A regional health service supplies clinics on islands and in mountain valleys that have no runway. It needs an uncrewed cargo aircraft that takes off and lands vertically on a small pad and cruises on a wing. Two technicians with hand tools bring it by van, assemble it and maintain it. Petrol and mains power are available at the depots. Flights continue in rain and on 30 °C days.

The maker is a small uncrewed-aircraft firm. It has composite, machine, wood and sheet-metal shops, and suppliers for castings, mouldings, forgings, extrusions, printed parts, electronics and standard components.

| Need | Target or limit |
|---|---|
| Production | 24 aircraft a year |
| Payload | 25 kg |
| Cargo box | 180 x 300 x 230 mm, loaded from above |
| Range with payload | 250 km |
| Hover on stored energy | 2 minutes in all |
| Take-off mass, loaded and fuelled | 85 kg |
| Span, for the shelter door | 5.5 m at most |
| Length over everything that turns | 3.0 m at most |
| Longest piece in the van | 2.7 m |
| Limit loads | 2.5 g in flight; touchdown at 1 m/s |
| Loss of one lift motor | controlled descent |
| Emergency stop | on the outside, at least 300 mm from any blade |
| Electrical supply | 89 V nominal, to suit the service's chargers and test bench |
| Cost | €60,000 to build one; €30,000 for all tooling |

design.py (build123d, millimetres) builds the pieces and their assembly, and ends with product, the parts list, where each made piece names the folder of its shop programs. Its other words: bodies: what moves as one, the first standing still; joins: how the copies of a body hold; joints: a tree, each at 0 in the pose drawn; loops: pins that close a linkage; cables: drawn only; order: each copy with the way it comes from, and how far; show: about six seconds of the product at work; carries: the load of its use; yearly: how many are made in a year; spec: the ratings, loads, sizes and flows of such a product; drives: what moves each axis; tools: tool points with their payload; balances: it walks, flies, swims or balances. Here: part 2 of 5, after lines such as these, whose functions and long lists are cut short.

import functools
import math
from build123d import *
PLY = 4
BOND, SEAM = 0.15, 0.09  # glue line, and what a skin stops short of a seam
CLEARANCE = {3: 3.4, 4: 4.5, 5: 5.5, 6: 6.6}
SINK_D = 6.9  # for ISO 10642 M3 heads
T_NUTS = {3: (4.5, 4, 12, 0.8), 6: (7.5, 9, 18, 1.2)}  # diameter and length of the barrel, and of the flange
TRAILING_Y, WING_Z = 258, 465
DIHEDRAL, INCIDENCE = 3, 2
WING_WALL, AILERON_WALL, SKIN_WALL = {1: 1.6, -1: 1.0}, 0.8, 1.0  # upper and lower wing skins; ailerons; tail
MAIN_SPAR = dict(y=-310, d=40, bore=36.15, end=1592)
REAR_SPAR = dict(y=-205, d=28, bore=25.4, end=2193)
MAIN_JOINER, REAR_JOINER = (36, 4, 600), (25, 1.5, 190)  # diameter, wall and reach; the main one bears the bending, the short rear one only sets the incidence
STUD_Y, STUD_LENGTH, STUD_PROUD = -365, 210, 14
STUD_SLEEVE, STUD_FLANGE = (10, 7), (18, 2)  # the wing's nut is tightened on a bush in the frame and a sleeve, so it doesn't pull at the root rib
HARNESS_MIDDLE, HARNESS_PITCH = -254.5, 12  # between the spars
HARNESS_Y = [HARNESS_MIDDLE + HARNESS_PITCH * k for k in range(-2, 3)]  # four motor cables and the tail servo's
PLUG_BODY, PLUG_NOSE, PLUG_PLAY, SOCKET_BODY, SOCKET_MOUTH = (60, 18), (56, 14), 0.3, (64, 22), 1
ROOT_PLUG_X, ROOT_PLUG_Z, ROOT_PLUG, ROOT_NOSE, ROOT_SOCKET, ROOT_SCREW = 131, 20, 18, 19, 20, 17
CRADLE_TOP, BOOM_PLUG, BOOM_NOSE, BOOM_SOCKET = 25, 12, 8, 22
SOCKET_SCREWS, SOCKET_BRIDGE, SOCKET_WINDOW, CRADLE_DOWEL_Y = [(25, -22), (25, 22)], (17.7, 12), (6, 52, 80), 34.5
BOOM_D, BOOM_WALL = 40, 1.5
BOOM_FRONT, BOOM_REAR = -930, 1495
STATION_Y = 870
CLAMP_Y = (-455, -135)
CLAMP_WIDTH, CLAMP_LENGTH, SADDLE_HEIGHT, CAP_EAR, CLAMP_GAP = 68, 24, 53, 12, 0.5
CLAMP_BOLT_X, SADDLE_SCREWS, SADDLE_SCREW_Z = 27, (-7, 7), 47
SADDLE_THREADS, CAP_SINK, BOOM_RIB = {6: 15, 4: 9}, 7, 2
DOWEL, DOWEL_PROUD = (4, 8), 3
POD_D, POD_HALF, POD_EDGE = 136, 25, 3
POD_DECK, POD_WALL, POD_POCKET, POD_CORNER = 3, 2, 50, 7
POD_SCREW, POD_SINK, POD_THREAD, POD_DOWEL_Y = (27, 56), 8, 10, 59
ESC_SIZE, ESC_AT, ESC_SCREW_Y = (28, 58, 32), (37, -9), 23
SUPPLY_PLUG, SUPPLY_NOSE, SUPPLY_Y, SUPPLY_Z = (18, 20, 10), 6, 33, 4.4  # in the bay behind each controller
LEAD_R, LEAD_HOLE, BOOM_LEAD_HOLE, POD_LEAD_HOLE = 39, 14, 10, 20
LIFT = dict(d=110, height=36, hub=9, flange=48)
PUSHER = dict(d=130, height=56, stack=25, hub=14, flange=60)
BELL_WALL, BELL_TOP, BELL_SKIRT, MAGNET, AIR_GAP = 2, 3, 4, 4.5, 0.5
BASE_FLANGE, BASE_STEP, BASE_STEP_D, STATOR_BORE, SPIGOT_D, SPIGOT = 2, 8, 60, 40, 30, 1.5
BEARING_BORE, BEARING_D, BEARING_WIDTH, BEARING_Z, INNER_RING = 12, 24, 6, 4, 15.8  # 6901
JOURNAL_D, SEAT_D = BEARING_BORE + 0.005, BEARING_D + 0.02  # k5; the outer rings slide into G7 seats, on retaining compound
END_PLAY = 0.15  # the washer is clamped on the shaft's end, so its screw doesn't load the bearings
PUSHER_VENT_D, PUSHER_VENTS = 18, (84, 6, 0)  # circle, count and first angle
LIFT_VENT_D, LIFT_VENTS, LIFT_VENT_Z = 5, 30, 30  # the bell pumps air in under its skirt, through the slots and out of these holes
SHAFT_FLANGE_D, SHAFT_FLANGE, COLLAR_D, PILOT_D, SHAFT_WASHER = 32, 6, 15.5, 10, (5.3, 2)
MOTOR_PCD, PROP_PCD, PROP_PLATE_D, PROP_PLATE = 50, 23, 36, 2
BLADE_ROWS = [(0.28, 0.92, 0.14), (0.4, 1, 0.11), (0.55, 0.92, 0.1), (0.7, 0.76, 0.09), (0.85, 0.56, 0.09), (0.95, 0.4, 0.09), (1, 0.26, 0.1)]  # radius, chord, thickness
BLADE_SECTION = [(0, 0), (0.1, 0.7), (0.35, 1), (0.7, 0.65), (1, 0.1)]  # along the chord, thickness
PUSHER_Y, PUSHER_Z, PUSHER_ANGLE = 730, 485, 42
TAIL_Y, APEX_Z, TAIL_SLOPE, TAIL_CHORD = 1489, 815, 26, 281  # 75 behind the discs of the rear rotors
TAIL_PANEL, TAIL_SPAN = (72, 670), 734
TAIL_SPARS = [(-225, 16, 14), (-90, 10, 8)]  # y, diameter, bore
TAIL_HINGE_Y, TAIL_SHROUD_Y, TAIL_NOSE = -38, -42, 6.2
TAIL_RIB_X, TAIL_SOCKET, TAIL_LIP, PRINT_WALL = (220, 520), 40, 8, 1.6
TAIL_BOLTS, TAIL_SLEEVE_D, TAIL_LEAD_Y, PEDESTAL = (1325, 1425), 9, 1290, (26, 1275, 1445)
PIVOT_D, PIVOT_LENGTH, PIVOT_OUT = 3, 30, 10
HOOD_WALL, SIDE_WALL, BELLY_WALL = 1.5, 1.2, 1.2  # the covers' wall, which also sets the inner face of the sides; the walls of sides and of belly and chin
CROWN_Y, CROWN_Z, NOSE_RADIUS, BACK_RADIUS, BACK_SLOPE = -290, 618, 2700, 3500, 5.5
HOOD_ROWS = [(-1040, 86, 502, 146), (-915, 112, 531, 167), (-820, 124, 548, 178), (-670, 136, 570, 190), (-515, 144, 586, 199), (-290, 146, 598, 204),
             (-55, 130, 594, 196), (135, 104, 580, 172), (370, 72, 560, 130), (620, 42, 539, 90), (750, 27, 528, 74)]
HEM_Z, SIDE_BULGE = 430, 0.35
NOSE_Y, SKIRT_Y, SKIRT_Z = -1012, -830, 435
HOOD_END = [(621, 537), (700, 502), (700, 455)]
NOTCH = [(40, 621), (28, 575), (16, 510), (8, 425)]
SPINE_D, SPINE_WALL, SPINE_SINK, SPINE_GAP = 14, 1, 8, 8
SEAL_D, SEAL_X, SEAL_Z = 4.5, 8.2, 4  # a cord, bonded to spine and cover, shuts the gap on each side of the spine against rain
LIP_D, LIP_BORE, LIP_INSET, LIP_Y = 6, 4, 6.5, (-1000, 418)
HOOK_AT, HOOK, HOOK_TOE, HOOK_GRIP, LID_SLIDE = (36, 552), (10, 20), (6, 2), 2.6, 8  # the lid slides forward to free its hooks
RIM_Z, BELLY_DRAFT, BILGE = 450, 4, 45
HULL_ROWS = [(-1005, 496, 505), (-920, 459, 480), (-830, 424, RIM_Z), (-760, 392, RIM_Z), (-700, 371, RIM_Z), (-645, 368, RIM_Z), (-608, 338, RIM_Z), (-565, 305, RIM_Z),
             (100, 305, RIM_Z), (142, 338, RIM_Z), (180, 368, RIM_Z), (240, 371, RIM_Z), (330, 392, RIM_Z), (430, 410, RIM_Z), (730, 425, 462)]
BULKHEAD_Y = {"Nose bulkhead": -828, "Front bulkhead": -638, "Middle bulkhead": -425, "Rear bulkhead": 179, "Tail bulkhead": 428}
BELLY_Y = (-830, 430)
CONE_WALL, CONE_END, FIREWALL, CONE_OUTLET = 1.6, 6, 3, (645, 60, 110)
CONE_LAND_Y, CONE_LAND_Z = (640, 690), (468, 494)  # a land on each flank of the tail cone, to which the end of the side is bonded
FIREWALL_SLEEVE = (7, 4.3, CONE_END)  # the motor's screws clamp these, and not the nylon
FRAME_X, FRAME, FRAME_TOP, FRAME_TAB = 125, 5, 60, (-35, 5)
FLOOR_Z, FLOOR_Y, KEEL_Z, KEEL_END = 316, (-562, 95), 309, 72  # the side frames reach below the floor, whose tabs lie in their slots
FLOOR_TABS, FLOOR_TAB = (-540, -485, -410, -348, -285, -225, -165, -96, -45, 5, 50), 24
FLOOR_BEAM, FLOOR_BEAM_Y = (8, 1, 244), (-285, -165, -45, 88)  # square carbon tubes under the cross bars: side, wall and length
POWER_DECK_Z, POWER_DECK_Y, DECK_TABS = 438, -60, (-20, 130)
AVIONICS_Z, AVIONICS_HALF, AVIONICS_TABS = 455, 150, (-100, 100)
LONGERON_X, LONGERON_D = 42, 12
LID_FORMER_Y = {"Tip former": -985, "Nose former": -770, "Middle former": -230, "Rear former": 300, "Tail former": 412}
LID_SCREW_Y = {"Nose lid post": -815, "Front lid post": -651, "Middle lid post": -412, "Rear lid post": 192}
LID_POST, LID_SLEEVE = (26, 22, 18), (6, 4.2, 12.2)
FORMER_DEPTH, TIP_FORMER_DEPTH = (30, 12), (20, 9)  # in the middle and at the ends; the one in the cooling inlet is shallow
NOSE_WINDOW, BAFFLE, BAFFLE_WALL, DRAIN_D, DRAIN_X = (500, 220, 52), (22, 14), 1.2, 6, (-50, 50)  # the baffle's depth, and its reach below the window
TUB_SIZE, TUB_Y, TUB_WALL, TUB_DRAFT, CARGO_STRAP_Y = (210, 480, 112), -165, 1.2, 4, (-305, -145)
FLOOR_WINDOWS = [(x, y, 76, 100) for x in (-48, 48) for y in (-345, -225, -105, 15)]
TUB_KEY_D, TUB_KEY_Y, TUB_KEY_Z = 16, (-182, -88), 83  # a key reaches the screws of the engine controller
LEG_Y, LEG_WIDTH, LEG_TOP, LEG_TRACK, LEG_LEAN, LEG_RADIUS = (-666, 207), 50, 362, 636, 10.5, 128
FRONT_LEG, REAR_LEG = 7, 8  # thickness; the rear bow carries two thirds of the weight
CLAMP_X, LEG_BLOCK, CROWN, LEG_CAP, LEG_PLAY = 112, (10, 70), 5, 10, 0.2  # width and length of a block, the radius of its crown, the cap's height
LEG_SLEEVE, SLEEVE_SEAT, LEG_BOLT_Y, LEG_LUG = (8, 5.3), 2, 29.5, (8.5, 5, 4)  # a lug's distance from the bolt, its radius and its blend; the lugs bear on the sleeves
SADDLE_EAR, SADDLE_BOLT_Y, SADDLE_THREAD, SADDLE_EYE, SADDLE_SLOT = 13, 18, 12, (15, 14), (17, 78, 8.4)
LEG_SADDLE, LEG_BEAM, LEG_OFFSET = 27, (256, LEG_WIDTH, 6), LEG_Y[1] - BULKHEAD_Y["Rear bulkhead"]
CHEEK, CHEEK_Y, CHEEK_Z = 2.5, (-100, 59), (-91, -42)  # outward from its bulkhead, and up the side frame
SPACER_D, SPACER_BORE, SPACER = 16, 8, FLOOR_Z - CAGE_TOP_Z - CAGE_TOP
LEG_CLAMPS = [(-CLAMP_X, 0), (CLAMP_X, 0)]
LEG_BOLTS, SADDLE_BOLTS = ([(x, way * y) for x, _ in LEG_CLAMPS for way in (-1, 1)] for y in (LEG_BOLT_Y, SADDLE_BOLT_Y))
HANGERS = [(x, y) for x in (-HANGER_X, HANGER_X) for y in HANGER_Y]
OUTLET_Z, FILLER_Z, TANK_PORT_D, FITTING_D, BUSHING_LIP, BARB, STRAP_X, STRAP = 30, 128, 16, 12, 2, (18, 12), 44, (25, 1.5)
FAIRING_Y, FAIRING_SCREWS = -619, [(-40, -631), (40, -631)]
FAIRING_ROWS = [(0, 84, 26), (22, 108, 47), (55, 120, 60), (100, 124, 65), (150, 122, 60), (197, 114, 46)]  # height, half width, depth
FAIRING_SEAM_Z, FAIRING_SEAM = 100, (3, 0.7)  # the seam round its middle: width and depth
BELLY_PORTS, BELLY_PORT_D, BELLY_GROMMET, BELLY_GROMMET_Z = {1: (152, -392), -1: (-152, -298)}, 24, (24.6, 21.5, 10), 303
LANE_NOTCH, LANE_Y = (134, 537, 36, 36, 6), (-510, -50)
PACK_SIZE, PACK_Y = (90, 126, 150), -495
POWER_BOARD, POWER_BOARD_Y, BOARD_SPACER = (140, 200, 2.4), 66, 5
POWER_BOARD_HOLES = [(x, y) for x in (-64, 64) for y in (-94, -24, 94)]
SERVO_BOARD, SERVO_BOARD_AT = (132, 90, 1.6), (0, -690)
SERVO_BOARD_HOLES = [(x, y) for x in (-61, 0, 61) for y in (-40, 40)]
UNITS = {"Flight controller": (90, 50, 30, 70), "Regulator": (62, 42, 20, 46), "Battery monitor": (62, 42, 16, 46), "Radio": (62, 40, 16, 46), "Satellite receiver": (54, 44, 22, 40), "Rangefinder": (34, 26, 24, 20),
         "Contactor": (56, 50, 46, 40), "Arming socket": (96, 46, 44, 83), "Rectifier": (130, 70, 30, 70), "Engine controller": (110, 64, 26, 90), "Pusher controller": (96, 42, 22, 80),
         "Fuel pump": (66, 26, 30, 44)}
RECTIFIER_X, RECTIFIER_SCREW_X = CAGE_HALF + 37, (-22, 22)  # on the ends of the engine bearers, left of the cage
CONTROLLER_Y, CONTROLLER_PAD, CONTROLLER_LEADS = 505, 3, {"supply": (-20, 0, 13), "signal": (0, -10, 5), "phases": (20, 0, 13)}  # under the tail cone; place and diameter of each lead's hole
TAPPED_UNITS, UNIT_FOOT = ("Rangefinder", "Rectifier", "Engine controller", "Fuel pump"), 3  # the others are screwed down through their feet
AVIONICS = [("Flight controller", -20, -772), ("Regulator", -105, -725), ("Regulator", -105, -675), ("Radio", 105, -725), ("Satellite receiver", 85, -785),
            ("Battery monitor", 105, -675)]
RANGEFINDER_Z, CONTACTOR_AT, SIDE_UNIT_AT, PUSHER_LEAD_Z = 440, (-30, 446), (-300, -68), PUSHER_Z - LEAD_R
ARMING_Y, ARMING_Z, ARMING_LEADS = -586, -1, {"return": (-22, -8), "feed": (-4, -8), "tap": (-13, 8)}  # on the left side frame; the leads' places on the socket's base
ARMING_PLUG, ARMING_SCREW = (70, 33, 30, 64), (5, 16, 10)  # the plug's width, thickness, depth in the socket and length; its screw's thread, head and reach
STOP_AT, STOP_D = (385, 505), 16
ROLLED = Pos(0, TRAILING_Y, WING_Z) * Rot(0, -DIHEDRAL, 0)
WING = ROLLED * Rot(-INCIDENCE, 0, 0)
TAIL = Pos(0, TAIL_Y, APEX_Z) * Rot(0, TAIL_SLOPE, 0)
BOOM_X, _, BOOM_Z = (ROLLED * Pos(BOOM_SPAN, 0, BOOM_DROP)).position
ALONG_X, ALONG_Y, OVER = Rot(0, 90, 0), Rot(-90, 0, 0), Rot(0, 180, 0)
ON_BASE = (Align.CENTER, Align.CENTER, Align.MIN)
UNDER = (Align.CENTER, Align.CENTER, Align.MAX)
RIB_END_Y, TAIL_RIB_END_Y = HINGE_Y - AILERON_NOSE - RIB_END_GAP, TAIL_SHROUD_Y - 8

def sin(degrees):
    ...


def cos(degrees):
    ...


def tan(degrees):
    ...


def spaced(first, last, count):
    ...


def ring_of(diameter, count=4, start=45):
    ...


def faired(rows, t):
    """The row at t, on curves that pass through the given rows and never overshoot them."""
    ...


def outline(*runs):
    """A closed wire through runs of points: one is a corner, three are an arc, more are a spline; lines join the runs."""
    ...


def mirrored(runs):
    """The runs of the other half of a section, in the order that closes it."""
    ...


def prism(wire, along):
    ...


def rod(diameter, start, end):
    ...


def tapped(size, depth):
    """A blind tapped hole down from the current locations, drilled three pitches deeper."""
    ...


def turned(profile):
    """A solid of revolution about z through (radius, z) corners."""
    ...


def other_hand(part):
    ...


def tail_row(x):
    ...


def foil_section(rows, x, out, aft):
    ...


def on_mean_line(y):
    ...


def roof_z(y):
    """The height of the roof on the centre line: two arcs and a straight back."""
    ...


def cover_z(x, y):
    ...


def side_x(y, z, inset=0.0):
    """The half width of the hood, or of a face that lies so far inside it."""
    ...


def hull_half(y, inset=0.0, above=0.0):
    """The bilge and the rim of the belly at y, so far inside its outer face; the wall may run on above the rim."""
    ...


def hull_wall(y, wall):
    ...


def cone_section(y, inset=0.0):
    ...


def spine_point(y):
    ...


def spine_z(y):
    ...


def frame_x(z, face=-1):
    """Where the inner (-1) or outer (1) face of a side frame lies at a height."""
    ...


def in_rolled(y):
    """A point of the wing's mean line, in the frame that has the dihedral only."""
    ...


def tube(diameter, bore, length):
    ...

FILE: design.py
def tail_fitting(mouth, far, closed):
    """A stretch of the tail from its mouth to its far end: the body, the room in it and its bores, in the panel's frame."""
    way = 1 if far > mouth else -1
    lip = mouth - way * TAIL_LIP
    with BuildPart() as body:
        add(prism(foil_section(tail_row, mouth, SKIN_WALL, None), (far - mouth, 0, 0)))
        add(prism(foil_section(tail_row, lip, -BOND, TAIL_RIB_END_Y), (mouth - lip, 0, 0)))
    with BuildPart() as room:
        add(prism(foil_section(tail_row, lip, -BOND - PRINT_WALL, TAIL_SHROUD_Y - 14), (far - lip - way * closed, 0, 0)))
        add(prism(foil_section(tail_row, mouth + way * PRINT_WALL, SKIN_WALL - PRINT_WALL, TAIL_SHROUD_Y - 4), (far - mouth - way * (closed + PRINT_WALL), 0, 0)))
        for y, diameter, _ in TAIL_SPARS:
            with Locations((0, y, 0)):
                Box(4 * TAIL_SPAN, diameter + 4, 50, mode=Mode.SUBTRACT)
    bores = [rod(diameter + 0.3, (lip, y, 0), (mouth + way * (TAIL_SOCKET + 0.5), y, 0)) for y, diameter, _ in TAIL_SPARS]
    return body.part, room.part, [*bores, rod(PIVOT_D + 0.2, (mouth, TAIL_HINGE_Y, 0), (mouth + way * (PIVOT_OUT + 1), TAIL_HINGE_Y, 0))]


def make_tail_apex():
    body, room, bores = tail_fitting(TAIL_PANEL[0], -15, 0)
    with BuildPart() as apex:
        add(body)
        add([room, *bores], mode=Mode.SUBTRACT)
    sloped = apex.part.moved(Rot(0, TAIL_SLOPE, 0))
    with BuildPart() as apex:
        add(sloped)
        split(bisect_by=Plane.YZ)
        mirror(about=Plane.YZ)
    return apex.part


@functools.cache
def make_left_tail_root():
    body, room, bores = tail_fitting(TAIL_PANEL[1], TAIL_SPAN, PRINT_WALL)
    on_boom = TAIL.inverse() * Pos(BOOM_X, 0, BOOM_Z)
    width, front, rear = PEDESTAL
    pedestal = Solid.make_box(width, rear - front, 22, Plane((-width / 2, front, 13))).moved(on_boom)
    web = Solid.make_box(width + 8, rear - front + 4, 24, Plane((-width / 2 - 4, front - 2, 13))).moved(on_boom)
    lower_half = Solid.make_box(200, 400, 100, Plane((TAIL_PANEL[1], -350, -100)))
    seats = [rod(BOOM_D, (0, front - 90, 0), (0, rear + 90, 0)), rod(8, (0, TAIL_LEAD_Y, 0), (0, TAIL_LEAD_Y, 39)), *[rod(6, (0, y, 0), (0, y, 35)) for y in TAIL_BOLTS]]
    with BuildPart() as root:
        add([body, pedestal & lower_half])
        add([room - web, *bores, *[seat.moved(on_boom) for seat in seats]], mode=Mode.SUBTRACT)
    return root.part


def make_right_tail_root():
    return other_hand(make_left_tail_root())


def make_saddle_washer():
    """Its sleeve reaches the far wall, so that the bolt doesn't crush the boom."""
    tip = rod(TAIL_SLEEVE_D, (0, 0, 0), (0, 0, BOOM_D)) & rod(BOOM_D - 2 * BOOM_WALL, (0, -15, 0), (0, 15, 0))
    with BuildPart() as washer:
        with Locations((0, 0, -BOOM_D / 2 - 2)):
            Cylinder(8, 5, align=ON_BASE)
        Cylinder(BOOM_D / 2, 30, rotation=(90, 0, 0), mode=Mode.SUBTRACT)
        Cylinder(TAIL_SLEEVE_D / 2, BOOM_D / 2 + 1, align=UNDER)
        add(tip)
        Cylinder(CLEARANCE[5] / 2, 60, mode=Mode.SUBTRACT)
    return washer.part


# ================================================================ booms
def boom_holes():
    """Place along the boom, the way in, diameter and depth of each hole."""
    up, down, across = (0, 0, 1), (0, 0, -1), (-1, 0, 0)
    leads = [(y, down, BOOM_LEAD_HOLE, 10) for y in (*[TRAILING_Y + y for y in HARNESS_Y], TAIL_LEAD_Y)]
    pods = [hole for y in (-STATION_Y, STATION_Y) for hole in ((y + SUPPLY_Y, across, POD_LEAD_HOLE, BOOM_D), (y + POD_DOWEL_Y, down, DOWEL[0] + 0.2, BOOM_D))]
    bolts = [hole for y in TAIL_BOLTS for hole in ((y, down, CLEARANCE[5], 10), (y, up, TAIL_SLEEVE_D + 0.5, 10))]
    # A dowel sets the left boom in its front saddle and the right boom in its rear saddle
    saddles = [(TRAILING_Y + y, (hand * sin(DIHEDRAL), 0, -cos(DIHEDRAL)), DOWEL[0] + 0.2, 10) for y, hand in zip(CLAMP_Y, (1, -1))]
    cradles = [(TRAILING_Y + HARNESS_MIDDLE + hand * CRADLE_DOWEL_Y, (hand * sin(DIHEDRAL), 0, -cos(DIHEDRAL)), DOWEL[0] + 0.2, 10) for hand in (1, -1)]
    return [*leads, *pods, *bolts, *saddles, *cradles]


def make_boom():
    holes = [rod(d, Vector(0, y, 0) - Vector(way) * 21, Vector(0, y, 0) + Vector(way) * (depth - 19)) for y, way, d, depth in boom_holes()]
    with BuildPart() as boom:
        with BuildSketch(Plane.XZ.offset(-BOOM_FRONT)):
            Circle(BOOM_D / 2)
            Circle(BOOM_D / 2 - BOOM_WALL, mode=Mode.SUBTRACT)
        extrude(amount=BOOM_FRONT - BOOM_REAR)
        add(holes, mode=Mode.SUBTRACT)
    return boom.part


def saddle_profile():
    with BuildSketch() as profile:
        with Locations((0, (SADDLE_HEIGHT + CLAMP_GAP) / 2)):
            RectangleRounded(CLAMP_WIDTH, SADDLE_HEIGHT - CLAMP_GAP, 1)
        Circle(BOOM_D / 2, mode=Mode.SUBTRACT)
        with Locations((0, 36)):
            RectangleRounded(38, 22, 6, mode=Mode.SUBTRACT)
    return profile.sketch


def make_boom_saddle():
    profile = saddle_profile()
    with BuildPart() as saddle:
        with BuildSketch(Plane.XZ):
            add(profile)
        extrude(amount=CLAMP_LENGTH / 2, both=True)
        with Locations(*[Pos(x, 0, CLAMP_GAP) * OVER for x in (-CLAMP_BOLT_X, CLAMP_BOLT_X)]):
            tapped(6, SADDLE_THREADS[6])
        with Locations(*[Pos(end * CLAMP_WIDTH / 2, y, SADDLE_SCREW_Z) * Rot(0, end * 90, 0) for end in (1, -1) for y in SADDLE_SCREWS]):
            tapped(4, SADDLE_THREADS[4])
        Cylinder(DOWEL[0] / 2, BOOM_D / 2 + DOWEL[1], align=ON_BASE, mode=Mode.SUBTRACT)
    return saddle.part


def make_plug_cradle():
    """It is bonded on the boom, over the grommets, where a dowel sets it; it holds the boom's plug up into the wing. x points outboard."""
    (length, width), (middle, across, along) = PLUG_BODY, SOCKET_WINDOW
    with BuildPart() as cradle:
        with BuildSketch(Plane.XY.offset(BOOM_D / 2 - 5)):
            RectangleRounded(width + 5, along - 2, 2)
        extrude(amount=CRADLE_TOP - BOOM_D / 2 + 5)
        with BuildSketch(Plane.XY.offset(CRADLE_TOP)):
            RectangleRounded(width + 5, length + 7, 2)
        extrude(amount=5)
        with BuildSketch(Plane.XY.offset(CRADLE_TOP)):
            with Locations((middle, 0)):
                RectangleRounded(across - 2, along - 2, 3)
            drillings(5, *SOCKET_SCREWS)
        extrude(amount=-PRINT_WALL)
        Cylinder(BOOM_D / 2 + BOND, 2 * length, rotation=(90, 0, 0), mode=Mode.SUBTRACT)
        Box(width - 4, length + 1, 2 * CRADLE_TOP, mode=Mode.SUBTRACT)
        with Locations((0, 0, CRADLE_TOP)):
            Box(width + 2 * BOND, length + 1, 10, align=ON_BASE, mode=Mode.SUBTRACT)
        with Locations((0, CRADLE_DOWEL_Y, CRADLE_TOP)):
            Cylinder(DOWEL[0] / 2 + 0.05, DOWEL[1], align=UNDER, mode=Mode.SUBTRACT)
    return cradle.part


def cap_profile():
    with BuildSketch() as profile:
        Circle(BOOM_D / 2 + 3)
        Rectangle(CLAMP_WIDTH, 2 * (CAP_EAR + CAP_SINK))
        fillet([corner for corner in profile.vertices() if abs(corner.X) < CLAMP_WIDTH / 2 - 1], 6)
        with Locations((0, 50 - CLAMP_GAP)):
            Rectangle(100, 100, mode=Mode.SUBTRACT)
        Circle(BOOM_D / 2, mode=Mode.SUBTRACT)
    return profile.sketch


def make_boom_cap():
    profile = cap_profile()
    with BuildPart() as cap:
        with BuildSketch(Plane.XZ):
            add(profile)
        extrude(amount=CLAMP_LENGTH / 2, both=True)
        with Locations(*[Pos(x, 0, -CAP_EAR - CAP_SINK) * OVER for x in (-CLAMP_BOLT_X, CLAMP_BOLT_X)]):
            CounterBoreHole(CLEARANCE[6] / 2, 5.5, CAP_SINK)
    return cap.part


ESC_SCREWS = [(ESC_AT[0], ESC_AT[1] + way * ESC_SCREW_Y) for way in (1, -1)]


def pod_pocket():
    with BuildSketch() as pocket:
        Circle(POD_D / 2 - POD_WALL)
        Rectangle(POD_D, 2 * POD_POCKET, mode=Mode.INTERSECT)
        fillet(pocket.vertices().filter_by(lambda corner: abs(corner.Y) > 1), POD_CORNER)
    return pocket.sketch


def make_pod_half():
    pocket = pod_pocket()
    screw_x, screw_y = POD_SCREW
    with BuildPart() as pod:
        with BuildSketch(Plane.XY.offset(CLAMP_GAP / 2)):
            Circle(POD_D / 2)
        extrude(amount=POD_HALF - CLAMP_GAP / 2)
        fillet(pod.edges().sort_by(Axis.Z)[-1], POD_EDGE)
        extrude(pocket, POD_HALF - POD_DECK, mode=Mode.SUBTRACT)
        Cylinder(BOOM_D / 2, 2 * POD_D, rotation=(90, 0, 0), mode=Mode.SUBTRACT)
        with Locations((0, 0, POD_HALF)):
            Hole(SPIGOT_D / 2 + 0.05)
            with Locations(*ring_of(MOTOR_PCD)):
                Hole(CLEARANCE[4] / 2)
            with Locations((LEAD_R, 0)):
                Hole(LEAD_HOLE / 2 + 0.5)
            with Locations((0, POD_DOWEL_Y)):
                Hole(DOWEL[0] / 2)
            with Locations(*ESC_SCREWS):
                CounterSinkHole(CLEARANCE[3] / 2, SINK_D / 2, counter_sink_angle=90)
            with Locations((screw_x, screw_y), (screw_x, -screw_y)):
                CounterBoreHole(CLEARANCE[4] / 2, 3.75, POD_SINK)
        with Locations(*[Pos(-screw_x, y, CLAMP_GAP / 2) * OVER for y in (screw_y, -screw_y)]):
            tapped(4, POD_THREAD)
    return pod.part


def make_pod_plug():
    end = BOOM_FRONT + STATION_Y
    with BuildPart() as plug:
        add([rod(BOOM_D - 0.4, (0, -POD_D / 2, 0), (0, end, 0)), rod(BOOM_D - 2 * BOOM_WALL - 0.3, (0, end, 0), (0, end + 14, 0))])
        Cylinder(POD_D / 2, 2 * BOOM_D, mode=Mode.INTERSECT)
        add(rod(BOOM_D - 8, (0, end - 2, 0), (0, end + 14, 0)), mode=Mode.SUBTRACT)
    return plug.part


# ================================================================ motors: z up from the mounting face
def tower_top(size):
    return size["height"] - BELL_TOP - SHAFT_FLANGE - 1


def base_outside(size):
    top, flange = tower_top(size), size["flange"]
    return [(SPIGOT_D / 2 - 0.4, -SPIGOT), (SPIGOT_D / 2, 0.4 - SPIGOT), (SPIGOT_D / 2, 0), (flange, 0), (flange, BASE_FLANGE), (BASE_STEP_D / 2, BASE_FLANGE),
            (BASE_STEP_D / 2, BASE_STEP), (STATOR_BORE / 2, BASE_STEP), (STATOR_BORE / 2, top - 1), (STATOR_BORE / 2 - 1, top)]


def base_bore(size):
    top, seat, land = tower_top(size), SEAT_D / 2, BEARING_D / 2 - 1.5
    return [(seat + 0.4, top), (seat, top - 0.4), (seat, top - BEARING_WIDTH), (land, top - BEARING_WIDTH),
            (land, BEARING_Z + BEARING_WIDTH), (seat, BEARING_Z + BEARING_WIDTH), (seat, 0.4 - SPIGOT), (seat + 0.4, -SPIGOT)]


def motor_base(size):
    with BuildPart() as base:
        add(turned(base_outside(size) + base_bore(size)))
        with Locations(*ring_of(MOTOR_PCD)):
            Cylinder(2, BASE_STEP, align=ON_BASE, mode=Mode.SUBTRACT)
        with Locations((LEAD_R, 0)):
            Hole(LEAD_HOLE / 2)
    return base.part


def bell_outside(size):
    radius, top = size["d"] / 2, size["height"]
    return [(radius - 0.4, BELL_SKIRT), (radius, BELL_SKIRT + 0.4), (radius, top - 2), (radius - 2, top)]


def bell_inside(size):
    seat, ceiling, shoulder = size["d"] / 2 - BELL_WALL, size["height"] - BELL_TOP, tower_top(size) + 1
    return [(seat - 1.5, ceiling), (seat - 1.5, shoulder), (seat, shoulder), (seat, BELL_SKIRT + 0.4), (seat + 0.4, BELL_SKIRT)]


def bell_vents(size):
    """Diameter and places of the holes by which the cooling air leaves: in the pusher's top, and round the wall of a lift bell."""
    if size is PUSHER:
        return PUSHER_VENT_D, [Pos(x, y, size["height"]) for x, y in ring_of(*PUSHER_VENTS)]
    return LIFT_VENT_D, [Rot(0, 0, 360 * k / LIFT_VENTS) * Pos(size["d"] / 2, 0, LIFT_VENT_Z) * ALONG_X for k in range(LIFT_VENTS)]


def motor_bell(size):
    top, (vent_d, vents) = size["height"], bell_vents(size)
    with BuildPart() as bell:
        add(turned([*bell_outside(size), (PILOT_D / 2, top), (PILOT_D / 2, top - BELL_TOP), *bell_inside(size)]))
        with Locations(*ring_of(PROP_PCD)):
            Hole(4.2 / 2)
        with Locations(*vents):
            Cylinder(vent_d / 2, 2 * BELL_TOP, align=UNDER, mode=Mode.SUBTRACT)
    return bell.part


def shaft_outside(size):
    ceiling, tip, collar = size["height"] - BELL_TOP, size["height"] + size["hub"] + PROP_PLATE - 0.5, tower_top(size)
    journal, pilot, foot = JOURNAL_D / 2, PILOT_D / 2 - 0.02, BEARING_Z - END_PLAY
    return [(journal - 0.5, foot), (journal, foot + 0.5), (journal, collar), (COLLAR_D / 2, collar), (COLLAR_D / 2, collar + 1), (SHAFT_FLANGE_D / 2, collar + 1),
            (SHAFT_FLANGE_D / 2, ceiling), (pilot, ceiling), (pilot, tip - 0.8), (pilot - 0.8, tip)]


def motor_shaft(size):
    profile = shaft_outside(size)
    with BuildPart() as shaft:
        add(turned([(0, profile[0][1]), *profile, (0, profile[-1][1])]))
        with Locations(*[(x, y, size["height"] - BELL_TOP) for x, y in ring_of(PROP_PCD)]):
            Cylinder(2, SHAFT_FLANGE, align=UNDER, mode=Mode.SUBTRACT)
        with Locations(Pos(0, 0, profile[0][1]) * OVER):
            tapped(5, 10)
    return shaft.part


def make_lift_base():
    return motor_base(LIFT)


def make_lift_bell():
    return motor_bell(LIFT)


def make_lift_shaft():
    return motor_shaft(LIFT)


def make_pusher_base():
    return motor_base(PUSHER)


def make_pusher_bell():
    return motor_bell(PUSHER)


def make_pusher_shaft():
    return motor_shaft(PUSHER)


def make_shaft_washer():
    return tube(COLLAR_D, *SHAFT_WASHER)


def make_propeller_plate():
    with BuildPart() as plate:
        with BuildSketch():
            Circle(PROP_PLATE_D / 2)
            Circle(PILOT_D / 2 + 0.15, mode=Mode.SUBTRACT)
            with Locations(*ring_of(PROP_PCD)):
                Circle(CLEARANCE[4] / 2, mode=Mode.SUBTRACT)
        extrude(amount=PROP_PLATE)
    return plate.part


def make_firewall_plate():
    with BuildPart() as plate:
        with BuildSketch():
            Circle(MOTOR_PCD / 2 + 7)
            Circle(SPIGOT_D / 2, mode=Mode.SUBTRACT)
            with Locations(*ring_of(MOTOR_PCD)):
                Circle(CLEARANCE[4] / 2, mode=Mode.SUBTRACT)
        extrude(amount=FIREWALL)
    return plate.part


def stator(size):
    """A wound 36-slot stator on its own hub."""
    rim, top = size["d"] / 2 - BELL_WALL - MAGNET - AIR_GAP, tower_top(size)
    bottom, bore, yoke = top - size["stack"], STATOR_BORE / 2 + 0.02, rim - 17
    with BuildPart() as piece:
        add(turned([(bore, BASE_STEP), (bore + 2.5, BASE_STEP), (bore + 2.5, top - 8), (yoke, top - 8), (yoke, bottom), (yoke + 3, bottom), (yoke + 3, bottom - 2.5), (rim - 2.5, bottom - 2.5),
                    (rim - 2.5, bottom), (rim, bottom), (rim, top), (rim - 2.5, top), (rim - 2.5, top + 2.5), (yoke + 3, top + 2.5), (yoke + 3, top), (yoke, top), (yoke, top - 5), (bore, top - 5)]))
        with PolarLocations(rim - 5, 36, start_angle=5):
            Box(17, 1.2, 2 * size["height"], mode=Mode.SUBTRACT)
    return piece.part


def magnet_ring(size):
    outside = size["d"] - 2 * BELL_WALL - 0.06
    return tube(outside, outside - 2 * MAGNET, size["stack"] + 2)


def propeller(sizes, hub, hand):
    """Two blades on a hub with a 10 mm pilot and four M4 holes; it thrusts along z when it turns the way of its hand."""
    diameter, pitch, chord = sizes
    rows = [(16, 26, 0.6 * hub, 0), (64, 0.55 * chord, 0.54 * hub, 0)]
    for share, width, thickness in BLADE_ROWS:
        radius = share * diameter / 2
        if radius > 100:
            rows.append((radius, width * chord, width * chord * thickness, min(math.degrees(math.atan(pitch / (2 * math.pi * radius))), 26)))
    sections = []
    for radius in spaced(rows[0][0], rows[-1][0], round(diameter / 24)):
        _, width, thick, angle = faired(rows, radius)
        across = Plane((radius, 0, 0), x_dir=(0, cos(angle), sin(angle)), z_dir=(1, 0, 0))
        back, face = ([across.from_local_coords((width * (0.5 - u), side * thick * share)) for u, share in BLADE_SECTION] for side in (0.7, -0.3))
        sections.append(outline(back, face[::-1]))
    blade = Solid.make_loft(sections)
    blade = blade if hand > 0 else blade.mirror(Plane.XZ)
    with BuildPart() as piece:
        Cylinder(22, hub)
        with PolarLocations(0, 2):
            add(blade)
        Hole(PILOT_D / 2)
        with Locations(*ring_of(PROP_PCD)):
            Hole(4.2 / 2)
    return piece.part


# ================================================================ fuselage skin
HOOD_STATIONS = spaced(HOOD_ROWS[0][0], HOOD_ROWS[-1][0], 27)


def side_arc(y, inset, low=HEM_Z - 6, over=12):
    return [(side_x(y, z, inset), y, z) for z in spaced(low, faired(HOOD_ROWS, y)[2] + over, 5)]


def side_outline():
    """The edge of a side panel, seen from the side: under the shoulder, round the tail, along the hem and up to the nose."""
    shoulder = [(0, y, faired(HOOD_ROWS, y)[2] - HOOD_WALL - 0.3) for y in spaced(NOSE_Y, HOOD_END[0][0], 25)]
    hem = [(0, *HOOD_END[2]), (0, 450, SKIRT_Z + 5), (0, 200, SKIRT_Z)]
    chin = [(0, SKIRT_Y + 40, SKIRT_Z), (0, SKIRT_Y - 5, SKIRT_Z + 2), (0, SKIRT_Y - 50, SKIRT_Z + 12)]
    return outline(shoulder, (0, *HOOD_END[1]), hem, chin, (0, NOSE_Y, shoulder[0][2] - 3))


def side_openings(hand):
    """Centre and size, seen from the side, of the openings for the spars and their plug, for the wing stud, and on the left for the arming plug."""
    spars = (WING * Pos(180, *on_mean_line((MAIN_SPAR["y"] + REAR_SPAR["y"]) / 2 - 3))).position
    stud = (WING * Pos(180, *on_mean_line(STUD_Y))).position
    arming = ((ARMING_Y, (ROLLED * Pos(182, 0, ARMING_Z)).position.Z), (ARMING_PLUG[0] + 3, ARMING_PLUG[1] + 4, 4))
    return [((spars.Y, spars.Z + 0.5), (150, 47, 21)), ((stud.Y, stud.Z), (14, 14, 6)), *([arming] if hand > 0 else [])]


def stop_place():
    """On the outer face of the left side, with z square to it."""
    y, z = STOP_AT
    return Location(Plane((side_x(y, z, HOOD_WALL - SIDE_WALL), y, z), z_dir=(1, side_x(y - 0.5, z) - side_x(y + 0.5, z), side_x(y, z - 0.5) - side_x(y, z + 0.5))))


def side_panel(hand):
    shell = Solid.make_loft([outline(side_arc(y, HOOD_WALL - SIDE_WALL), side_arc(y, HOOD_WALL)[::-1]) for y in HOOD_STATIONS])
    edge, stop = prism(side_outline(), (300, 0, 0)), stop_place()
    with BuildPart() as side:
        add(shell)
        add(edge, mode=Mode.INTERSECT)
        with BuildSketch(Plane.YZ):
            for centre, size in side_openings(hand):
                with Locations(centre):
                    RectangleRounded(*size)
        extrude(amount=300, mode=Mode.SUBTRACT)
        if hand > 0:
            with Locations(stop):
                Cylinder(STOP_D / 2 + 0.1, 4 * HOOD_WALL, mode=Mode.SUBTRACT)
    return side.part


def make_left_side():
    return side_panel(1)


def make_right_side():
    return other_hand(side_panel(-1))


def cover_outline():
    shoulder = [(faired(HOOD_ROWS, y)[1], y) for y in spaced(NOSE_Y, NOTCH[0][1], 25)]
    return outline(shoulder, [shoulder[-1], *NOTCH[1:]], (SPINE_GAP, NOSE_Y + 3))


def cover_line(y, down, reach=12):
    return [(x, y, cover_z(x, y) - down) for x in (1, faired(HOOD_ROWS, y)[1] + reach)]


@functools.cache
def make_left_cover():
    shell = Solid.make_loft([outline(*cover_line(y, 0), *cover_line(y, HOOD_WALL)[::-1]) for y in HOOD_STATIONS])
    edge = prism(cover_outline(), (0, 0, 700))
    with BuildPart() as cover:
        add(shell)
        add(edge, mode=Mode.INTERSECT)
    return cover.part


def make_right_cover():
    return other_hand(make_left_cover())


def lip_point(y):
    """On the centre line of the tube under a cover's long edge."""
    place = under_cover(faired(HOOD_ROWS, y)[1] - LIP_INSET, y)
    return (place * Pos(0, 0, -LIP_D / 2 - 2 * BOND)).position


def under_cover(x, y):
    """On the inner face of a cover, with z square to it and y aft."""
    across, along = cover_z(x + 0.5, y) - cover_z(x - 0.5, y), cover_z(x, y + 0.5) - cover_z(x, y - 0.5)
    normal = Vector(-across, -along, 1)
    return Location(Plane((x, y, cover_z(x, y) - HOOD_WALL), x_dir=Vector(0, 1, along).cross(normal), z_dir=normal))


@functools.cache
def make_left_cover_lip():
    """A straight tube, sprung to the line of the shoulder and bonded."""
    path = Edge.make_spline([lip_point(y) for y in spaced(*LIP_Y, 23)])
    with BuildPart() as lip:
        with BuildSketch(Plane(path @ 0, z_dir=path % 0)):
            Circle(LIP_D / 2)
            Circle(LIP_BORE / 2, mode=Mode.SUBTRACT)
        sweep(path=path)
    return lip.part


def make_right_cover_lip():
    return other_hand(make_left_cover_lip())


def make_lid_hook():
    """Bonded under a cover, at z = 0; its toe reaches aft under the roof of the tail cone, and has a lead-in."""
    (width, length), (toe, thickness) = HOOK, HOOK_TOE
    foot = -HOOK_GRIP - thickness
    with BuildPart() as hook:
        with BuildSketch(Plane.YZ):
            Polygon((-length / 2, -BOND), (-length / 2, foot), (length / 2 + toe, foot), (length / 2 + toe, foot + 1.1), (length / 2 + toe / 2, -HOOK_GRIP), (length / 2, -HOOK_GRIP), (length / 2, -BOND), align=None)
        extrude(amount=width / 2, both=True)
    return hook.part


SPINE_Y = (NOSE_Y + 4, CROWN_Y, CROWN_Y + BACK_RADIUS * sin(BACK_SLOPE), BELLY_Y[1] - 1)
SPINE_LEAD = 30


def spine_path():
    """The nose end, the ends of the two arcs, and the tail end of the spine's centre line."""
    nose, crown, knee, tail = SPINE_Y
    start = spine_point(nose + SPINE_LEAD)
    heading = (spine_point(nose + SPINE_LEAD + 0.01) - spine_point(nose + SPINE_LEAD - 0.01)).normalized()
    return start - heading * SPINE_LEAD, start, spine_point(crown), spine_point(knee), spine_point(tail)

def spine_line():
    nose, start, crown, knee, tail = spine_path()
    with BuildLine() as path:
        Line(nose, start)
        TangentArc(start, crown, tangent=start - nose)
        TangentArc(crown, knee, tangent=(0, 1, 0))
        Line(knee, tail)
    return path.line, Plane(nose, x_dir=(1, 0, 0), z_dir=start - nose)


def make_lid_seal():
    path, end = spine_line()
    with BuildPart() as seal:
        with BuildSketch(end), Locations((0, -SEAL_Z)):
            Circle(SEAL_D / 2)
        sweep(path=path)
    return seal.part


def make_spine():
    path, end = spine_line()
    with BuildPart() as spine:
        with BuildSketch(end):
            Circle(SPINE_D / 2)
            Circle(SPINE_D / 2 - SPINE_WALL, mode=Mode.SUBTRACT)
        sweep(path=path)
        with Locations(*[lid_screw_place(y) for y in LID_SCREW_Y.values()]):
            Cylinder(CLEARANCE[4] / 2, 2 * SPINE_D, mode=Mode.SUBTRACT)
            Cylinder(LID_SLEEVE[0] / 2 + 0.05, SPINE_D, align=ON_BASE, mode=Mode.SUBTRACT)
    return spine.part


def lid_screw_place(y):
    """On the spine's centre line, with z square to it."""
    return Pos(0, y, spine_z(y)) * Rot(math.degrees(math.atan(roof_z(y + 0.5) - roof_z(y - 0.5))), 0, 0)


BELLY_STATIONS = spaced(BELLY_Y[0] + SEAM, BELLY_Y[1] - SEAM, 71)


def belly_holes():
    """x, y and diameter of the holes for the cage's spacers, the engine's cables and the rangefinder."""
    return [*[(x, y, SPACER_D + 2) for x, y in HANGERS], *[(x, y, BELLY_PORT_D) for x, y in BELLY_PORTS.values()], (0, BELLY_Y[0] + PLY + 13, 18)]


def belly_slots():
    """Centre and size of the openings for the legs' saddles."""
    return [((x, y), SADDLE_SLOT) for x, _ in LEG_CLAMPS for y in LEG_Y]


def make_belly():
    shell = Solid.make_loft([hull_wall(y, BELLY_WALL) for y in BELLY_STATIONS])
    with BuildPart() as belly:
        add(shell)
        with BuildSketch():
            for x, y, diameter in belly_holes():
                with Locations((x, y)):
                    Circle(diameter / 2)
            for centre, size in belly_slots():
                with Locations(centre):
                    RectangleRounded(*size)
        extrude(amount=RIM_Z - 5, mode=Mode.SUBTRACT)
    return belly.part


def make_chin():
    """The lower lip of the cooling inlet, with a flange for the nose bulkhead."""
    rear = BELLY_Y[0]
    shell = Solid.make_loft([hull_wall(y, BELLY_WALL) for y in spaced(HULL_ROWS[0][0], rear, 8)])
    outer = hull_half(rear - 3, 0.8, -2)
    flange = prism(outline(*outer, *mirrored(outer)), (0, 3, 0))
    with BuildPart() as chin:
        add([shell, flange])
        with BuildSketch(Plane.XZ.offset(-rear)), Locations((0, RANGEFINDER_Z + 10)):
            RectangleRounded(UNITS["Rangefinder"][3] + 12, 30, 4)
        extrude(amount=5, both=True, mode=Mode.SUBTRACT)
        with Locations(*[(x, rear - 3.5 - DRAIN_D / 2, RIM_Z) for x in DRAIN_X]):
            Cylinder(DRAIN_D / 2, RIM_Z, align=UNDER, mode=Mode.SUBTRACT)
    return chin.part


def make_rain_baffle():
    """A hood over the nose bulkhead's window, open below: the air turns up into it, and the rain drops into the chin, which drains. z points forward."""
    (_, width, height), (depth, reach) = NOSE_WINDOW, BAFFLE
    top = (Align.CENTER, Align.MAX)
    with BuildPart() as baffle:
        for out, length, mode in ((4, BAFFLE_WALL, Mode.ADD), (BAFFLE_WALL, depth, Mode.ADD), (0, depth - BAFFLE_WALL, Mode.SUBTRACT)):
            with BuildSketch(), Locations((0, height / 2 + out)):
                Rectangle(width + 2 * out, height + reach + out, align=top)
            extrude(amount=length, mode=mode)
    return baffle.part


def controller_place():
    """On the pad under the tail cone, with z pointing down and x aft."""
    keel = lambda y: faired(HULL_ROWS, y)[1]
    slope = keel(CONTROLLER_Y + 0.5) - keel(CONTROLLER_Y - 0.5)
    return Location(Plane((0, CONTROLLER_Y, keel(CONTROLLER_Y) - 1), x_dir=(0, 1, slope), z_dir=(0, slope, -1)))


def make_tail_cone():
    front, end, pad = BELLY_Y[1], PUSHER_Y, controller_place()
    body = Solid.make_loft([cone_section(y) for y in spaced(front, end, 7)])
    room = Solid.make_loft([cone_section(y, CONE_WALL) for y in spaced(front + 3, end - CONE_END, 7)])
    mouth = prism(cone_section(front, 9), (0, 4, 0))
    ridge = rod(SPINE_D, spine_point(front + 2), spine_point(end - 1))
    bosses = [rod(LONGERON_D + 5, (x, end - 30, PUSHER_Z), (x, end - 1, PUSHER_Z)) for x in (-LONGERON_X, LONGERON_X)]
    sockets = [rod(LONGERON_D + 0.3, (x, end - 31, PUSHER_Z), (x, end - CONE_END, PUSHER_Z)) for x in (-LONGERON_X, LONGERON_X)]
    land_face = lambda y, inset: [(side_x(y, z, HOOD_WALL + inset), y, z) for z in spaced(*CONE_LAND_Z, 3)]
    land = Solid.make_loft([outline(land_face(y, BOND), land_face(y, 3 * CONE_WALL)[::-1]) for y in spaced(*CONE_LAND_Y, 3)])
    with BuildPart() as cone:
        add([body, ridge, land, other_hand(land)])
        add([room, mouth], mode=Mode.SUBTRACT)
        add(bosses)
        add(sockets, mode=Mode.SUBTRACT)
        with BuildSketch(Plane.XZ.offset(-end)), Locations((0, PUSHER_Z)):
            Circle(SPIGOT_D / 2 + 0.15)
            with Locations(*ring_of(MOTOR_PCD)):
                Circle(FIREWALL_SLEEVE[0] / 2 + BOND)
            with Locations((0, -LEAD_R)):
                Circle(LEAD_HOLE / 2 + 0.5)
            with Locations((-32, -38), (32, -38)):
                Circle(6)
        extrude(amount=CONE_END + 1, mode=Mode.SUBTRACT)
        with BuildSketch(), Locations((0, CONE_OUTLET[0])):
            RectangleRounded(*CONE_OUTLET[1:], 20)
        extrude(amount=PUSHER_LEAD_Z, mode=Mode.SUBTRACT)
        with BuildSketch(Plane.XY.offset(cover_z(*HOOK_AT) - 7)), Locations((0, HOOK_AT[1] + 0.5 - (LID_SLIDE + 1) / 2)), GridLocations(2 * HOOK_AT[0], 0, 2, 1):
            RectangleRounded(HOOK[0] + 3, HOOK[1] + LID_SLIDE + 2, 1)
        extrude(amount=10, mode=Mode.SUBTRACT)
        with Locations(pad):
            Box(*UNITS["Pusher controller"][:2], CONTROLLER_PAD, align=UNDER)
            with Locations(*unit_screws("Pusher controller")):
                Cylinder(4.5, 9, align=UNDER)
                Hole(2, 7.5)
            for x, y, diameter in CONTROLLER_LEADS.values():
                with Locations((x, y)):
                    Hole(diameter / 2, 2 * CONTROLLER_PAD)
    return cone.part


def fairing_section(row, inset):
    height, half, depth = row
    bow = [((half - inset) * cos(a), -(depth - inset) * sin(a), height) for a in spaced(0, 180, 13)]
    return outline(bow) if not inset else outline(bow, (inset - half, 1, height), (half - inset, 1, height))


def make_nose_fairing():
    top = FAIRING_ROWS[-1][0]
    body = Solid.make_loft([fairing_section(faired(FAIRING_ROWS, z), 0) for z in spaced(0, top, 12)])
    room = Solid.make_loft([fairing_section(faired(FAIRING_ROWS, z), PRINT_WALL) for z in spaced(2, top - 2, 12)])
    screws = [Pos(x, y - FAIRING_Y, z) * turn for x, y in FAIRING_SCREWS for z, turn in ((top, Rot()), (0, OVER))]
    (width, depth), waist = FAIRING_SEAM, faired(FAIRING_ROWS, FAIRING_SEAM_Z)
    seam = prism(fairing_section(waist, -2), (0, 0, width)) - prism(fairing_section(waist, depth), (0, 0, width))
    with BuildPart() as fairing:
        add(body)
        add([room, seam], mode=Mode.SUBTRACT)
        with Locations(*screws):
            Cylinder(5.5, 10, align=UNDER)
            Cylinder(2.5, 8.5, align=UNDER, mode=Mode.SUBTRACT)
    return fairing.part


# ================================================================ fuselage frame
CHEEK_X = FRAME_X - (FRAME + CHEEK) / 2


def bulkhead_outline(y):
    """Inside belly, sides and covers, at whichever face of the bulkhead is the smaller."""
    faces = (y - PLY / 2, y + PLY / 2)
    (front, front_rim), (rear, rear_rim) = (hull_half(at, BELLY_WALL + BOND - 0.03) for at in faces)
    shoulder_z = min(faired(HOOD_ROWS, at)[2] for at in faces) - HOOD_WALL - 0.6
    side = [(min(side_x(at, z, HOOD_WALL + BOND) for at in faces), z) for z in spaced(RIM_Z + 1, shoulder_z, 3)]
    knee = 2 * BOND if y == BULKHEAD_Y["Rear bulkhead"] else 0  # a thicker glue line where the keel bends
    half = [[(min(a[0], b[0]), max(a[2], b[2]) + knee) for a, b in zip(front, rear)], (min(front_rim[0], rear_rim[0]), RIM_Z + 1), side]
    return Face(outline(*half, (0, min(map(roof_z, faces)) - HOOD_WALL - 0.4), *mirrored(half)))


def frame_slots():
    """For the tabs of the side frames, and for the leg cheeks on their inner faces."""
    for x, thickness, (low, high) in ((FRAME_X, FRAME, FRAME_TAB), (CHEEK_X, CHEEK, CHEEK_Z)):
        middle = (ROLLED * Pos(x, 0, (low + high) / 2)).position
        for hand in (1, -1):
            with Locations(Location((hand * middle.X, middle.Z, 0), hand * DIHEDRAL)):
                Rectangle(thickness + 0.35, high - low + 0.3, mode=Mode.SUBTRACT)


def window(x, z, width, height, corner=12):
    with Locations((x, z)):
        RectangleRounded(width, height, corner, mode=Mode.SUBTRACT)


def drillings(diameter, *spots):
    with Locations(*spots):
        Circle(diameter / 2, mode=Mode.SUBTRACT)


def lid_slots(y):
    """For the spine with its seals, and for the lips of the covers."""
    window(0, spine_z(y) + 10, 2 * SEAL_X + SEAL_D + 2, SPINE_D + 22, 9)
    if y < LIP_Y[1]:
        x, _, z = lip_point(y)
        for hand in (1, -1):
            window(hand * (x + 4), z + 5, LIP_D + 14, LIP_D + 13, 4)


def unit_screws(name, x=0, y=0):
    return [(x + way * UNITS[name][3] / 2, y + across) for way in (-1, 1) for across in (RECTIFIER_SCREW_X if name == "Rectifier" else (0,))]


def unit_holes(name, x, y):
    drillings(CLEARANCE[3] if name in TAPPED_UNITS else T_NUTS[3][0], *unit_screws(name, x, y))


def bulkhead(name):
    y = BULKHEAD_Y[name]
    blank = bulkhead_outline(y)
    with BuildPart() as plate:
        with BuildSketch(Plane.XZ):
            add(blank)
            lid_slots(y)
            if name in ("Front bulkhead", "Rear bulkhead"):
                frame_slots()
                for x, _ in LEG_CLAMPS:
                    window(x, LEG_TOP, LEG_BLOCK[0] + 2, 2 * SADDLE_EAR + 12, 3)
            if name in ("Nose bulkhead", "Front bulkhead"):
                for x in AVIONICS_TABS:
                    with Locations((x, AVIONICS_Z + PLY / 2)):
                        Rectangle(30.3, PLY + 0.3, mode=Mode.SUBTRACT)
            if name in ("Rear bulkhead", "Tail bulkhead"):
                drillings(LONGERON_D + 0.2, (-LONGERON_X, PUSHER_Z), (LONGERON_X, PUSHER_Z))
            if name == "Nose bulkhead":
                unit_holes("Rangefinder", 0, RANGEFINDER_Z)
                window(0, *NOSE_WINDOW)
            elif name == "Front bulkhead":
                window(0, 515, 210, 68)
                drillings(30, (-154, 440))
                window(0, 398, 190, 30)
                unit_holes("Contactor", *CONTACTOR_AT)
            elif name == "Rear bulkhead":
                window(0, 523, 140, 46)
                window(0, 449, 180, 38)
                window(0, 470, 48, 40)
            elif name == "Tail bulkhead":
                window(0, 519, 90, 34)
                window(0, 449, 140, 42)
        extrude(amount=PLY / 2, both=True)
    return plate.part


def make_nose_bulkhead():
    return bulkhead("Nose bulkhead")


def make_front_bulkhead():
    return bulkhead("Front bulkhead")


def make_rear_bulkhead():
    return bulkhead("Rear bulkhead")


def make_tail_bulkhead():
    return bulkhead("Tail bulkhead")


def make_middle_bulkhead():
    """Between the side frames, with ears above them that carry the hood."""
    y = BULKHEAD_Y["Middle bulkhead"]
    blank = bulkhead_outline(y)
    floor, ear = FLOOR_Z + PLY + 0.1, (ROLLED * Pos(FRAME_X + FRAME / 2, 0, FRAME_TOP)).position.Z + 0.2
    half = [(frame_x(floor) - BOND, floor), (frame_x(ear) - BOND, ear), (250, ear), (250, 700)]
    with BuildPart() as plate:
        with BuildSketch(Plane.XZ):
            add(blank)
            Polygon(*half, *mirrored(half), align=None, mode=Mode.INTERSECT)
            lid_slots(y)
            window(0, 520, 212, 100)
            for hand in (-1, 1):
                window(hand * 55, 395, 90, 110)
                window(hand * LANE_NOTCH[0], LANE_NOTCH[1], *LANE_NOTCH[2:])
        extrude(amount=PLY / 2, both=True)
    return plate.part


def make_side_frame():
    """In the frame that has the wing's dihedral, so that the joiners pass it squarely."""
    level = lambda z, x=FRAME_X - FRAME / 2: (z - WING_Z - x * sin(DIHEDRAL)) / cos(DIHEDRAL)
    front, rear = (BULKHEAD_Y[name] + way * PLY / 2 - TRAILING_Y for name, way in (("Front bulkhead", 1), ("Rear bulkhead", -1)))
    keel, heel, (low, high) = level(KEEL_Z), level(390), FRAME_TAB
    corners = [(FLOOR_Y[0] - TRAILING_Y, keel), (KEEL_END - TRAILING_Y, keel), (FLOOR_Y[1] - TRAILING_Y, level(FLOOR_Z)), (rear - 14, heel), (rear, heel), (rear, low), (rear + PLY, low), (rear + PLY, high), (rear, high), (rear, 25),
               (FLOOR_Y[1] - TRAILING_Y, FRAME_TOP), (front, FRAME_TOP), (front, high), (front - PLY, high), (front - PLY, low), (front, low), (front, heel), (front + 10, heel)]
    unit_y, unit_z = SIDE_UNIT_AT[0] - TRAILING_Y, SIDE_UNIT_AT[1]
    with BuildPart() as plate:
        with BuildSketch(Plane.YZ):
            Polygon(*corners, align=None)
            for spar, (diameter, *_) in ((MAIN_SPAR, MAIN_JOINER), (REAR_SPAR, REAR_JOINER)):
                drillings(diameter + 0.2, in_rolled(spar["y"]))
            drillings(STUD_SLEEVE[0] + 0.2, in_rolled(STUD_Y))
            window(HARNESS_MIDDLE, ROOT_PLUG_Z, PLUG_NOSE[0] + 2, PLUG_NOSE[1] + 2, 2)
            drillings(T_NUTS[3][0], *[(HARNESS_MIDDLE, ROOT_PLUG_Z + way * ROOT_SCREW) for way in (-1, 1)])
            window(ARMING_Y + ARMING_LEADS["tap"][0] - TRAILING_Y, ARMING_Z - 1, 34, 30, 6)
            unit_holes("Arming socket", ARMING_Y - TRAILING_Y, ARMING_Z)
            for tabs, length, z in ((DECK_TABS, 30, POWER_DECK_Z), (FLOOR_TABS, FLOOR_TAB, FLOOR_Z)):
                with Locations(*[(y - TRAILING_Y, level(z + PLY / 2, FRAME_X)) for y in tabs]):
                    Rectangle(length + 0.3, PLY + 0.7, mode=Mode.SUBTRACT)
            unit_holes("Engine controller", unit_y, unit_z)
            for y, z, width, height in [(-745, -40, 86, 150), (-545, 8, 220, 58), (-415, -85, 110, 84), (-255, -85, 150, 84), (-160, 22, 34, 30)]:
                window(y, z, width, height)
        extrude(amount=FRAME / 2, both=True)
    return plate.part


TUB_RIM = TUB_SIZE[0] + 2 * TUB_SIZE[2] * tan(TUB_DRAFT)


def make_floor():
    half = frame_x(FLOOR_Z + PLY) - BOND
    with BuildPart() as plate:
        with BuildSketch():
            with Locations((0, sum(FLOOR_Y) / 2)):
                Rectangle(2 * half, FLOOR_Y[1] - FLOOR_Y[0])
            with Locations(*[(0, y) for y in FLOOR_TABS]):
                Rectangle(2 * (half + FRAME + 1), FLOOR_TAB)
            drillings(T_NUTS[6][0], *HANGERS)
            for opening in FLOOR_WINDOWS:
                window(*opening)
            for x in (-1, 1):
                window(x * (PACK_SIZE[0] + 2), PACK_Y, 6, STRAP[0] + 4, 2)
                for y in CARGO_STRAP_Y:
                    window(x * (TUB_RIM / 2 + 2), y, 6, STRAP[0] + 4, 2)
        extrude(amount=PLY)
    return plate.part


def make_floor_beam():
    side, wall, length = FLOOR_BEAM
    with BuildPart() as beam:
        with BuildSketch(Plane.YZ):
            Rectangle(side, side)
            Rectangle(side - 2 * wall, side - 2 * wall, mode=Mode.SUBTRACT)
        extrude(amount=length / 2, both=True)
    return beam.part


def make_power_deck():
    half, rear = frame_x(POWER_DECK_Z + PLY) - BOND, BULKHEAD_Y["Rear bulkhead"] - PLY / 2 - BOND
    with BuildPart() as plate:
        with BuildSketch():
            with Locations((0, (POWER_DECK_Y + rear) / 2)):
                Rectangle(2 * half, rear - POWER_DECK_Y)
            with Locations(*[(0, y) for y in DECK_TABS]):
                Rectangle(2 * (half + FRAME), 30)
            drillings(T_NUTS[3][0], *[(x, y + POWER_BOARD_Y) for x, y in POWER_BOARD_HOLES])
            window(0, POWER_BOARD_Y, 104, 170)
            for x in (-94, 94):
                window(x, 105, 36, 100)
                window(x, 0, 36, 80)
        extrude(amount=PLY)
    return plate.part


def make_avionics_deck():
    front, rear = BULKHEAD_Y["Nose bulkhead"] + PLY / 2, BULKHEAD_Y["Front bulkhead"] - PLY / 2
    with BuildPart() as plate:
        with BuildSketch():
            with Locations((0, (front + rear) / 2)):
                Rectangle(2 * AVIONICS_HALF, rear - front)
                with Locations(*[(x, 0) for x in AVIONICS_TABS]):
                    Rectangle(30, rear - front + 2 * PLY)
            for name, x, y in AVIONICS:
                unit_holes(name, x, y)
            drillings(T_NUTS[3][0], *[(x + SERVO_BOARD_AT[0], y + SERVO_BOARD_AT[1]) for x, y in SERVO_BOARD_HOLES])
            window(-108, -785, 56, 50)
            for name, x, y in AVIONICS:
                window(x, y, UNITS[name][3] - 18, UNITS[name][1] - 14, 6)
            window(*SERVO_BOARD_AT, 106, 62)
            with Locations((0, front)):
                RectangleRounded(40, 2 * UNITS["Rangefinder"][2] + 4, 3, mode=Mode.SUBTRACT)
        extrude(amount=PLY)
    return plate.part


def lid_former(name):
    """It stands square to the spine, whose centre is its origin."""
    place = lid_screw_place(LID_FORMER_Y[name])
    lip = min((place.inverse() * Pos(lip_point(LID_FORMER_Y[name] + y)) for y in spaced(-9, 9, 37)), key=lambda at: abs(at.position.Y)).position
    half, (middle, end) = lip.X - 1, TIP_FORMER_DEPTH if name == "Tip former" else FORMER_DEPTH

    def under(x):
        height = 0
        for _ in range(4):
            faces = [(place * Pos(x, y, height)).position for y in (-PLY / 2, PLY / 2)]
            height += min(cover_z(x, at.Y) - HOOD_WALL - 0.1 - at.Z for at in faces)
        return height
    corners = [(half, under(half) - end), (half, under(half))]
    with BuildPart() as plate:
        with BuildSketch(Plane.XZ):
            Polygon((0, under(0) - middle), *corners, (0, under(0)), *mirrored(corners), align=None)
            with Locations((0, 10)):
                SlotCenterToCenter(20, SPINE_D + 0.2, rotation=90, mode=Mode.SUBTRACT)
            window(0, SEAL_Z - SEAL_D / 2 + 9.5, 2 * SEAL_X + SEAL_D + 1, 20, 2)
            drillings(LIP_D + 1.2, (lip.X, lip.Z), (-lip.X, lip.Z))
        extrude(amount=PLY / 2, both=True)
    return plate.part


def make_tip_former():
    return lid_former("Tip former")


def make_nose_former():
    return lid_former("Nose former")


def make_middle_former():
    return lid_former("Middle former")


def make_rear_former():
    return lid_former("Rear former")


def make_tail_former():
    return lid_former("Tail former")


def lid_post(name):
    """A seat for the spine, with a brass insert for its screw."""
    y = LID_SCREW_Y[name]
    seat = Pos(0, -y, -spine_z(y)) * lid_screw_place(y)
    width, length, height = LID_POST
    with BuildPart() as post:
        with Locations((0, 0, -4.5)):
            Box(width, length - 2 * BOND, height + 4, align=UNDER)
        with Locations(seat):
            Cylinder(SPINE_D / 2 + 0.02, 2 * length, rotation=(90, 0, 0), mode=Mode.SUBTRACT)
            Cylinder(2.5, SPINE_D / 2 + 13, align=UNDER, mode=Mode.SUBTRACT)
    return post.part


def make_nose_lid_post():
    return lid_post("Nose lid post")


def make_front_lid_post():
    return lid_post("Front lid post")


def make_middle_lid_post():
    return lid_post("Middle lid post")


def make_rear_lid_post():
    return lid_post("Rear lid post")


def tub_body(inset, height=TUB_SIZE[2]):
    with BuildPart() as body:
        with BuildSketch(Plane.XY.offset(inset)):
            RectangleRounded(TUB_SIZE[0] - 2 * inset, TUB_SIZE[1] - 2 * inset, 24 - inset)
        extrude(amount=height - inset, taper=-TUB_DRAFT)
        fillet(body.edges().group_by(Axis.Z)[0], 10 - inset)
    return body.part


def make_cargo_tub():
    outer, inner = tub_body(0), tub_body(TUB_WALL, TUB_SIZE[2] + 1)
    with BuildPart() as tub:
        add(outer)
        add(inner, mode=Mode.SUBTRACT)
        with BuildSketch(Plane.YZ):
            with Locations(*[(y, TUB_KEY_Z) for y in TUB_KEY_Y]):
                Circle(TUB_KEY_D / 2)
        extrude(amount=-TUB_RIM, mode=Mode.SUBTRACT)
    return tub.part


# ================================================================ legs and cage
def leg_lines(thickness):
    """The half length of a bow's flat top, and the length of each leg below its bend."""
    middle, turn = LEG_RADIUS - thickness / 2, 90 - LEG_LEAN
    drop = LEG_TOP - thickness / 2 - middle * (1 - cos(turn)) - thickness / 2 * sin(LEG_LEAN)
    length = drop / cos(LEG_LEAN)
    return round(LEG_TRACK / 2 - length * sin(LEG_LEAN) - middle * sin(turn)), length


def leg_top(thickness):
    """The flat top of a bow, in plan, with its four lugs."""
    inboard, radius, blend = LEG_LUG
    with BuildSketch() as top:
        Rectangle(2 * leg_lines(thickness)[0], LEG_WIDTH)
        with GridLocations(2 * (CLAMP_X - inboard), LEG_WIDTH, 2, 2):
            Circle(radius)
        fillet([corner for corner in top.vertices() if abs(corner.X) < CLAMP_X and abs(corner.Y) < LEG_WIDTH / 2 + 1], blend)
    return top.sketch


def leg_bow(thickness):
    flat, length = leg_lines(thickness)
    turn, centre = 90 - LEG_LEAN, LEG_TOP - LEG_RADIUS
    bend = lambda radius: [(flat + radius * sin(a), -LEG_WIDTH / 2, centre + radius * cos(a)) for a in spaced(0, turn, 3)]
    foot = lambda radius: tuple(Vector(bend(radius)[-1]) + Vector(sin(LEG_LEAN), 0, -cos(LEG_LEAN)) * length)
    half = [bend(LEG_RADIUS), foot(LEG_RADIUS), foot(LEG_RADIUS - thickness), bend(LEG_RADIUS - thickness)[::-1]]
    section, top = Face(outline(*half, *mirrored(half))), leg_top(thickness).moved(Pos(0, 0, LEG_TOP))
    with BuildPart() as bow:
        extrude(section, LEG_WIDTH, dir=(0, 1, 0))
        extrude(top, -thickness)
    return bow.part


def make_front_leg_bow():
    return leg_bow(FRONT_LEG)


def make_rear_leg_bow():
    return leg_bow(REAR_LEG)


def make_leg_beam():
    length, width, thickness = LEG_BEAM
    with BuildPart() as beam:
        with BuildSketch():
            RectangleRounded(length, width, 1)
            window(0, 0, 196, width - 14)
            drillings(CLEARANCE[5], *SADDLE_BOLTS)
        extrude(amount=thickness)
    return beam.part


def make_leg_cheek():
    """Bonded on a side frame, it reaches through the bulkhead and holds one end of a leg beam."""
    (inner, outer), (low, high), (_, width, thickness) = CHEEK_Y, CHEEK_Z, LEG_BEAM
    slot = (LEG_TOP + LEG_SADDLE + thickness / 2 - WING_Z - CHEEK_X * sin(DIHEDRAL)) / cos(DIHEDRAL)
    with BuildPart() as cheek:
        with BuildSketch(Plane.YZ):
            Polygon((inner, low), (outer, low), (outer, slot + 12), (PLY, high), (inner, high), align=None)
            with Locations((LEG_OFFSET, slot)):
                Rectangle(width + 0.3, thickness + 0.5, mode=Mode.SUBTRACT)
            window(inner / 2, (low + high) / 2, 60, 20, 9)
        extrude(amount=CHEEK / 2, both=True)
    return cheek.part
